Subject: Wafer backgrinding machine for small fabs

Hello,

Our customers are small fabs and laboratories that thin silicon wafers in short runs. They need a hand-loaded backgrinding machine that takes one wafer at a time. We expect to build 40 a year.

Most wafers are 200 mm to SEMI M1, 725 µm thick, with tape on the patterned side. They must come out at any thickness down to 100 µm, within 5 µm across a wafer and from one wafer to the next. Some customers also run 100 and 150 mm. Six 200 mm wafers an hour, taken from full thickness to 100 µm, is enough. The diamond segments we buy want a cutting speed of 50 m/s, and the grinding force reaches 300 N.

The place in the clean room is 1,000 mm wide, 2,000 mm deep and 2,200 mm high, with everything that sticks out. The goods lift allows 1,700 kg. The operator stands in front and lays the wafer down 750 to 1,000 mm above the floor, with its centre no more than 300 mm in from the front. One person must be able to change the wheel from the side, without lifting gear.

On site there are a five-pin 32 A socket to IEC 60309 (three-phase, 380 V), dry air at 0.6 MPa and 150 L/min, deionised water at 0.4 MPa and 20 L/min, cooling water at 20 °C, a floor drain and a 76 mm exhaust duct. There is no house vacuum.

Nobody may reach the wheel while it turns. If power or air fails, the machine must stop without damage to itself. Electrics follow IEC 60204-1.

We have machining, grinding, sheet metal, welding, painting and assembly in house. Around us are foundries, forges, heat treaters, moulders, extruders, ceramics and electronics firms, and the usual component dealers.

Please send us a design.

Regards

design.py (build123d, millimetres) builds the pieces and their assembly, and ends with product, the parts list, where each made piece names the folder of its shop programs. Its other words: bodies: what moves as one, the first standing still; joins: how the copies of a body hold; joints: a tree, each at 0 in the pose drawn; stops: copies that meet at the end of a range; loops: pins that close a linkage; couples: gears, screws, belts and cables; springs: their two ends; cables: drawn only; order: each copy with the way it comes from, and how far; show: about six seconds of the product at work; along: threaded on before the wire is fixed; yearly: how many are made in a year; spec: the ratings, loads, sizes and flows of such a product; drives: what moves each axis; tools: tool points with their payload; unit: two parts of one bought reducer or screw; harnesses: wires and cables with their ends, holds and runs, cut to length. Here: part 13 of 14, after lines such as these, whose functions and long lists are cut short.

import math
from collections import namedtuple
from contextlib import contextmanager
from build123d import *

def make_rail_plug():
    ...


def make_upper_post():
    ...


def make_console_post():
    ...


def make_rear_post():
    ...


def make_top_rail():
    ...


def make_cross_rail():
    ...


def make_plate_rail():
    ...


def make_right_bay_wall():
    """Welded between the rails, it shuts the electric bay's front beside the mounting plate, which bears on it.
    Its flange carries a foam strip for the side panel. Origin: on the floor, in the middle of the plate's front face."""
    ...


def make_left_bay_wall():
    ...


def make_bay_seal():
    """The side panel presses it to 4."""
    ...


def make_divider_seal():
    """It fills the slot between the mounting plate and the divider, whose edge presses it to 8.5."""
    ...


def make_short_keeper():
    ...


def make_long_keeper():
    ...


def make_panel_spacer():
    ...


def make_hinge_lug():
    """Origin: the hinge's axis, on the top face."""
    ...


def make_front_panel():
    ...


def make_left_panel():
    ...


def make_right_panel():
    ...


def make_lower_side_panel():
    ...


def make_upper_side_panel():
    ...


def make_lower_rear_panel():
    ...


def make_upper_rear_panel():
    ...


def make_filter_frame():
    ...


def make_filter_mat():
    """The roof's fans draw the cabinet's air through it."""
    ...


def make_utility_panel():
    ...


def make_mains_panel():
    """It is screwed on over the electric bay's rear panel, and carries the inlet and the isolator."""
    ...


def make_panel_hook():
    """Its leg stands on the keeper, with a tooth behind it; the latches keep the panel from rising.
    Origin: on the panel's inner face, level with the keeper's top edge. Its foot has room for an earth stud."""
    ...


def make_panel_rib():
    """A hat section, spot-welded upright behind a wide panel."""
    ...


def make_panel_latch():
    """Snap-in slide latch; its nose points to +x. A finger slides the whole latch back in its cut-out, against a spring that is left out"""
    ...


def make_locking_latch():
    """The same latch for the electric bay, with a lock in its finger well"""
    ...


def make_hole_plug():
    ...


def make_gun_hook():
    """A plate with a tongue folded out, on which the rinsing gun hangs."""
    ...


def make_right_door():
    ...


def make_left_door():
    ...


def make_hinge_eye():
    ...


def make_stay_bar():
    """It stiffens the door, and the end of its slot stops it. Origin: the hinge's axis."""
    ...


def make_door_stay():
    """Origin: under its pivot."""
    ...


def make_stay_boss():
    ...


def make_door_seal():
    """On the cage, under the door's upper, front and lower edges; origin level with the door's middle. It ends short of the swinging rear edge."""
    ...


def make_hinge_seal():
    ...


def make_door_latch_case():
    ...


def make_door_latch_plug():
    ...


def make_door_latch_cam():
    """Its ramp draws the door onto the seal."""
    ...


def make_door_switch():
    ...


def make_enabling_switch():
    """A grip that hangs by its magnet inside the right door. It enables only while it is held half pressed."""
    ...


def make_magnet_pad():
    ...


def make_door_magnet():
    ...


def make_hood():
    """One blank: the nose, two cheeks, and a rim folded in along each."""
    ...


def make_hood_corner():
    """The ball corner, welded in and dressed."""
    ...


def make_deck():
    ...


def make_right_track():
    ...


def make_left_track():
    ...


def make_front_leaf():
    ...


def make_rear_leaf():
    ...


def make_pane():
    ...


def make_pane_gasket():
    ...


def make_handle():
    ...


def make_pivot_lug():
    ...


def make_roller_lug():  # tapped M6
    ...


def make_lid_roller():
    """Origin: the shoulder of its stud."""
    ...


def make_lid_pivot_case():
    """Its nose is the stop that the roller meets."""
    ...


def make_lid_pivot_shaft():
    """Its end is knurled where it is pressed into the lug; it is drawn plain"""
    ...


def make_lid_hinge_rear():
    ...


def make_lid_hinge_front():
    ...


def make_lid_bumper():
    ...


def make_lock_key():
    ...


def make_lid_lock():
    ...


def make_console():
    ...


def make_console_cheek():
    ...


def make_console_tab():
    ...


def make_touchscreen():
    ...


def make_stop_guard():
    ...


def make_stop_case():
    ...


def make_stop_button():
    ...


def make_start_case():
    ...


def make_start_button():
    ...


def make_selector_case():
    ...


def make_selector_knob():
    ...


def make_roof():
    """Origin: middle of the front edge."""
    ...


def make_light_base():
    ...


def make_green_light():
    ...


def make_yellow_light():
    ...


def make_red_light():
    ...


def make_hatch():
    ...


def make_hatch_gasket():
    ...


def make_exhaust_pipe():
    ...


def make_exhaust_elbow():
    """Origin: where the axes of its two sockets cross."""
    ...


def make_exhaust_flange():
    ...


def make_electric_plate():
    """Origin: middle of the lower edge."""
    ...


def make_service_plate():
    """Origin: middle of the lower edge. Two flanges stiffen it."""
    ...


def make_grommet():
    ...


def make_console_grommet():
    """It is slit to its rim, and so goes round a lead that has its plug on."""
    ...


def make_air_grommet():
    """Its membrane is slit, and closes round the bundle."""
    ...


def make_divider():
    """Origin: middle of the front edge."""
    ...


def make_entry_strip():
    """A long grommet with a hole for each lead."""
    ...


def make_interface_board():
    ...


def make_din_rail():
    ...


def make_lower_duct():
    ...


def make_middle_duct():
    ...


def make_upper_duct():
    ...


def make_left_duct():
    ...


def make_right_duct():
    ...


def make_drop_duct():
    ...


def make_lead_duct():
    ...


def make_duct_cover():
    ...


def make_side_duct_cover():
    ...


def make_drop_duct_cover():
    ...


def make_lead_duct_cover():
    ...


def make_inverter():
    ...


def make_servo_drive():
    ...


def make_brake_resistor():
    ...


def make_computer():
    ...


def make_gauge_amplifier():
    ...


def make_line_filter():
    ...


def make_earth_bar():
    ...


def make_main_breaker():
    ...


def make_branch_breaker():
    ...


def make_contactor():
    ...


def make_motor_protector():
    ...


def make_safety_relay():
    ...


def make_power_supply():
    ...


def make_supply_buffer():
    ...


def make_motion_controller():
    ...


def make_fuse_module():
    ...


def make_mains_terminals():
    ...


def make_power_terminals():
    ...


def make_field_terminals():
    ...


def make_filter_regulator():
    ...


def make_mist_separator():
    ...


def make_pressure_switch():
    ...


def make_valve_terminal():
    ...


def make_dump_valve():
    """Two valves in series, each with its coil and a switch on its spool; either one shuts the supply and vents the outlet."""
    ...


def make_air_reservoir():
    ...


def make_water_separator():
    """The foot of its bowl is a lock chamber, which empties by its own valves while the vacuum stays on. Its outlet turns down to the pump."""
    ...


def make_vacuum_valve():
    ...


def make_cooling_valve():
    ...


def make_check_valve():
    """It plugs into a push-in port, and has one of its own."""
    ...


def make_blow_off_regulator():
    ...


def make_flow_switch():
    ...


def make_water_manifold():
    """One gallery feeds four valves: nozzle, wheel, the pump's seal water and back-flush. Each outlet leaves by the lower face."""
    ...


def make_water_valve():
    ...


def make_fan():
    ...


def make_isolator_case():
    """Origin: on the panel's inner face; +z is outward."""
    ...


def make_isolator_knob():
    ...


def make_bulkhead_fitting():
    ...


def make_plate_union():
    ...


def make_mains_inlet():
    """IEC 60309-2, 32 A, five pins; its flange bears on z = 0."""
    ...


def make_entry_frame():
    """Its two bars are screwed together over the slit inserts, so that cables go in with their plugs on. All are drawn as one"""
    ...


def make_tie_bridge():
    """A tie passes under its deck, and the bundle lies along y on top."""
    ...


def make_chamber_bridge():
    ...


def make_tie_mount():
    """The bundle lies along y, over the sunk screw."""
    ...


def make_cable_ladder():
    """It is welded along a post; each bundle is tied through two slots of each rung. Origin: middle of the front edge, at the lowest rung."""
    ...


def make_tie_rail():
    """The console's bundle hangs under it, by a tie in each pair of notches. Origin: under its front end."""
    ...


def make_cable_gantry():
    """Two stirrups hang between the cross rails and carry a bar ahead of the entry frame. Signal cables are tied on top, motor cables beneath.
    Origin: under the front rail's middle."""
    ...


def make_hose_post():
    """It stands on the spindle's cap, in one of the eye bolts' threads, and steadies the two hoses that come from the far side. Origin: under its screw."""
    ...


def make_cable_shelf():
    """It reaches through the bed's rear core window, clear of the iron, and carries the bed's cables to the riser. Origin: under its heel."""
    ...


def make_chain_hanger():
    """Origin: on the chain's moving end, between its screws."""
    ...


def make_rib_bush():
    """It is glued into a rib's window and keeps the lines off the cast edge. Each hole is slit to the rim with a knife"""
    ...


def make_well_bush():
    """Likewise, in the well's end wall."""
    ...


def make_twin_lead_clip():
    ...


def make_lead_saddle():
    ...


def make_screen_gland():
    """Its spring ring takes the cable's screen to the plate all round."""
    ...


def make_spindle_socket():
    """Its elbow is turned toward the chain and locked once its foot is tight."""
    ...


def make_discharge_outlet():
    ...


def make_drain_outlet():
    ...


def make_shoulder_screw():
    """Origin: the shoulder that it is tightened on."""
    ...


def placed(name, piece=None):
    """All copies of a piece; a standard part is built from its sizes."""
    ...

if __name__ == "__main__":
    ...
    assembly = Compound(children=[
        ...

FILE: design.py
        *placed("Console post", make_console_post()),  # Console post
        *placed("Upper post", make_upper_post()),  # Upper post
        *placed("Rear post", make_rear_post()),  # Rear post
        *placed("Plate rail", make_plate_rail()),  # Plate rail
        *placed("Left bay wall", make_left_bay_wall()),  # Left bay wall
        *placed("Right bay wall", make_right_bay_wall()),  # Right bay wall
        *placed("Top rail", make_top_rail()),  # Top rail
        *placed("Cross rail", make_cross_rail()),  # Cross rail
        *placed("Long keeper", make_long_keeper()),  # Long keeper
        *placed("Short keeper", make_short_keeper()),  # Short keeper
        *placed("Panel spacer", make_panel_spacer()),  # Panel spacer
        *placed("Hinge lug", make_hinge_lug()),  # Hinge lug
        *placed("Hinge pin"),  # Hinge pin
        *placed("Stay boss", make_stay_boss()),  # Stay boss
        *placed("Earth stud"),  # Earth stud
        *placed("Rivet nut M5x2"),  # Rivet nut M5x2
        *placed("Rivet nut M6x3"),  # Rivet nut M6x3
        *placed("Rivet nut M4x2"),  # Rivet nut M4x2
        *placed("Rail plug", make_rail_plug()),  # Rail plug
        *placed("Hatch gasket", make_hatch_gasket()),  # Hatch gasket
        *placed("Hatch", make_hatch()),  # Hatch
        *placed("Exhaust elbow", make_exhaust_elbow()),  # Exhaust elbow
        *placed("Exhaust pipe", make_exhaust_pipe()),  # Exhaust pipe
        *placed("Exhaust flange", make_exhaust_flange()),  # Exhaust flange
        *placed("Service plate", make_service_plate()),  # Service plate
        *placed("Rivet nut M5x2.5"),  # Rivet nut M5x2.5
        *placed("Grommet", make_grommet()),  # Grommet
        *placed("Plate union", make_plate_union()),  # Plate union
        *placed("Panel nut M16"),  # Panel nut M16
        *placed("Filter regulator", make_filter_regulator()),  # Filter regulator
        *placed("Mist separator", make_mist_separator()),  # Mist separator
        *placed("Pressure switch", make_pressure_switch()),  # Pressure switch
        *placed("Valve terminal", make_valve_terminal()),  # Valve terminal
        *placed("Air reservoir", make_air_reservoir()),  # Air reservoir
        *placed("Water separator", make_water_separator()),  # Water separator
        *placed("Vacuum valve", make_vacuum_valve()),  # Vacuum valve
        *placed("Cooling valve", make_cooling_valve()),  # Cooling valve
        *placed("Flow switch", make_flow_switch()),  # Flow switch
        *placed("Dump valve", make_dump_valve()),  # Dump valve
        *placed("Terminal regulator", make_blow_off_regulator()),  # Terminal regulator
        *placed("Blow-off regulator", make_blow_off_regulator()),  # Blow-off regulator
        *placed("Check valve", make_check_valve()),  # Check valve
        *placed("Water manifold", make_water_manifold()),  # Water manifold
        *placed("Water valve", make_water_valve()),  # Water valve
        *placed("Button screw M6x16"),  # Button screw M6x16
        *placed("Electric plate", make_electric_plate()),  # Electric plate
        *placed("Rivet nut M4x2.5"),  # Rivet nut M4x2.5
        *placed("Standoff"),  # Standoff
        *placed("Interface board", make_interface_board()),  # Interface board
        *placed("Cap screw M3x8"),  # Cap screw M3x8
        *placed("Din rail", make_din_rail()),  # Din rail
        *placed("Inverter", make_inverter()),  # Inverter
        *placed("Brake resistor", make_brake_resistor()),  # Brake resistor
        *placed("Servo drive", make_servo_drive()),  # Servo drive
        *placed("Computer", make_computer()),  # Computer
        *placed("Line filter", make_line_filter()),  # Line filter
        *placed("Gauge amplifier", make_gauge_amplifier()),  # Gauge amplifier
        *placed("Earth bar", make_earth_bar()),  # Earth bar
        *placed("Main breaker", make_main_breaker()),  # Main breaker
        *placed("Branch breaker", make_branch_breaker()),  # Branch breaker
        *placed("Contactor", make_contactor()),  # Contactor
        *placed("Motor protector", make_motor_protector()),  # Motor protector
        *placed("Safety relay", make_safety_relay()),  # Safety relay
        *placed("Power supply", make_power_supply()),  # Power supply
        *placed("Motion controller", make_motion_controller()),  # Motion controller
        *placed("Supply buffer", make_supply_buffer()),  # Supply buffer
        *placed("Rib bush", make_rib_bush()),  # Rib bush
        *placed("Well bush", make_well_bush()),  # Well bush
        *placed("Twin lead clip", make_twin_lead_clip()),  # Twin lead clip
        *placed("Chain hanger", make_chain_hanger()),  # Chain hanger
        *placed("Chamber bridge", make_chamber_bridge()),  # Chamber bridge
        *placed("Tie mount", make_tie_mount()),  # Tie mount
        *placed("Spindle socket", make_spindle_socket()),  # Spindle socket
        *placed("Hose post", make_hose_post()),  # Hose post
        *placed("Tie bridge", make_tie_bridge()),  # Tie bridge
        *placed("Cable ladder", make_cable_ladder()),  # Cable ladder
        *placed("Tie rail", make_tie_rail()),  # Tie rail
        *placed("Cable gantry", make_cable_gantry()),  # Cable gantry
        *placed("Cable shelf", make_cable_shelf()),  # Cable shelf
        *placed("Air grommet", make_air_grommet()),  # Air grommet
        *placed("Console grommet", make_console_grommet()),  # Console grommet
        *placed("Entry frame", make_entry_frame()),  # Entry frame
        *placed("Screen gland", make_screen_gland()),  # Screen gland
        *placed("Lower duct", make_lower_duct()),  # Lower duct
        *placed("Middle duct", make_middle_duct()),  # Middle duct
        *placed("Upper duct", make_upper_duct()),  # Upper duct
        *placed("Left duct", make_left_duct()),  # Left duct
        *placed("Right duct", make_right_duct()),  # Right duct
        *placed("Drop duct", make_drop_duct()),  # Drop duct
        *placed("Lead duct", make_lead_duct()),  # Lead duct
        *placed("Fuse module", make_fuse_module()),  # Fuse module
        *placed("Mains terminals", make_mains_terminals()),  # Mains terminals
        *placed("Power terminals", make_power_terminals()),  # Power terminals
        *placed("Field terminals", make_field_terminals()),  # Field terminals
        *placed("Duct cover", make_duct_cover()),  # Duct cover
        *placed("Side duct cover", make_side_duct_cover()),  # Side duct cover
        *placed("Drop duct cover", make_drop_duct_cover()),  # Drop duct cover
        *placed("Lead duct cover", make_lead_duct_cover()),  # Lead duct cover
        *placed("Cap screw M8x16"),  # Cap screw M8x16
        *placed("Bay seal", make_bay_seal()),  # Bay seal
        *placed("Divider seal", make_divider_seal()),  # Divider seal
        *placed("Divider", make_divider()),  # Divider
        *placed("Entry strip", make_entry_strip()),  # Entry strip
        *placed("Door switch", make_door_switch()),  # Door switch
        *placed("Cap screw M4x25"),  # Cap screw M4x25
        *placed("Lead saddle", make_lead_saddle()),  # Lead saddle
        *placed("Utility panel", make_utility_panel()),  # Utility panel
        *placed("Bulkhead fitting", make_bulkhead_fitting()),  # Bulkhead fitting
        *placed("Panel nut M22"),  # Panel nut M22
        *placed("Discharge outlet", make_discharge_outlet()),  # Discharge outlet
        *placed("Panel nut M25"),  # Panel nut M25
        *placed("Drain outlet", make_drain_outlet()),  # Drain outlet
        *placed("Panel nut M40"),  # Panel nut M40
        *placed("Mains panel", make_mains_panel()),  # Mains panel
        *placed("Mains inlet", make_mains_inlet()),  # Mains inlet
        *placed("Button screw M4x12"),  # Button screw M4x12
        *placed("Isolator case", make_isolator_case()),  # Isolator case
        *placed("Isolator knob", make_isolator_knob()),  # Isolator knob
        *placed("Hood", make_hood()),  # Hood
        *placed("Hood corner", make_hood_corner()),  # Hood corner
        *placed("Right track", make_right_track()),  # Right track
        *placed("Left track", make_left_track()),  # Left track
        *placed("Deck", make_deck()),  # Deck
        *placed("Rear leaf", make_rear_leaf()),  # Rear leaf
        *placed("Pivot lug", make_pivot_lug()),  # Pivot lug
        *placed("Lid hinge rear", make_lid_hinge_rear()),  # Lid hinge rear
        *placed("Lid hinge front", make_lid_hinge_front()),  # Lid hinge front
        *placed("Front leaf", make_front_leaf()),  # Front leaf
        *placed("Roller lug", make_roller_lug()),  # Roller lug
        *placed("Pane gasket", make_pane_gasket()),  # Pane gasket
        *placed("Pane", make_pane()),  # Pane
        *placed("Handle", make_handle()),  # Handle
        *placed("Lid bumper", make_lid_bumper()),  # Lid bumper
        *placed("Lid roller", make_lid_roller()),  # Lid roller
        *placed("Lid pivot case", make_lid_pivot_case()),  # Lid pivot case
        *placed("Lid pivot shaft", make_lid_pivot_shaft()),  # Lid pivot shaft
        *placed("Lock key", make_lock_key()),  # Lock key
        *placed("Lid lock", make_lid_lock()),  # Lid lock
        *placed("Console", make_console()),  # Console
        *placed("Console cheek", make_console_cheek()),  # Console cheek
        *placed("Console tab", make_console_tab()),  # Console tab
        *placed("Touchscreen", make_touchscreen()),  # Touchscreen
        *placed("Button screw M4x6"),  # Button screw M4x6
        *placed("Stop guard", make_stop_guard()),  # Stop guard
        *placed("Stop case", make_stop_case()),  # Stop case
        *placed("Stop button", make_stop_button()),  # Stop button
        *placed("Start case", make_start_case()),  # Start case
        *placed("Start button", make_start_button()),  # Start button
        *placed("Selector case", make_selector_case()),  # Selector case
        *placed("Selector knob", make_selector_knob()),  # Selector knob
        *placed("Cap screw M6x8"),  # Cap screw M6x8
        *placed("Enabling switch", make_enabling_switch()),  # Enabling switch
        *placed("Door seal", make_door_seal()),  # Door seal
        *placed("Hinge seal", make_hinge_seal()),  # Hinge seal
        *placed("Right door", make_right_door()),  # Right door
        *placed("Hinge eye", make_hinge_eye()),  # Hinge eye
        *placed("Stay bar", make_stay_bar()),  # Stay bar
        *placed("Door rib", make_panel_rib()),  # Door rib
        *placed("Magnet pad", make_magnet_pad()),  # Magnet pad
        *placed("Door magnet", make_door_magnet()),  # Door magnet
        *placed("Door latch case", make_door_latch_case()),  # Door latch case
        *placed("Door latch plug", make_door_latch_plug()),  # Door latch plug
        *placed("Door latch cam", make_door_latch_cam()),  # Door latch cam
        *placed("Door stay", make_door_stay()),  # Door stay
        *placed("Shoulder screw", make_shoulder_screw()),  # Shoulder screw
        *placed("Thin nut M6"),  # Thin nut M6
        *placed("Left door", make_left_door()),  # Left door
        *placed("Roof", make_roof()),  # Roof
        *placed("Light base", make_light_base()),  # Light base
        *placed("Green light", make_green_light()),  # Green light
        *placed("Yellow light", make_yellow_light()),  # Yellow light
        *placed("Red light", make_red_light()),  # Red light
        *placed("Fan", make_fan()),  # Fan
        *placed("Upper rear panel", make_upper_rear_panel()),  # Upper rear panel
        *placed("Panel hook", make_panel_hook()),  # Panel hook
        *placed("Panel pad", make_magnet_pad()),  # Panel pad
        *placed("Filter frame", make_filter_frame()),  # Filter frame
        *placed("Filter mat", make_filter_mat()),  # Filter mat
        *placed("Locking latch", make_locking_latch()),  # Locking latch
        *placed("Upper side panel", make_upper_side_panel()),  # Upper side panel
        *placed("Lower rear panel", make_lower_rear_panel()),  # Lower rear panel
        *placed("Panel latch", make_panel_latch()),  # Panel latch
        *placed("Lower side panel", make_lower_side_panel()),  # Lower side panel
        *placed("Left panel", make_left_panel()),  # Left panel
        *placed("Panel rib", make_panel_rib()),  # Panel rib
        *placed("Right panel", make_right_panel()),  # Right panel
        *placed("Gun hook", make_gun_hook()),  # Gun hook
        *placed("Hole plug", make_hole_plug()),  # Hole plug
        *placed("Front panel", make_front_panel()),  # Front panel
    ])
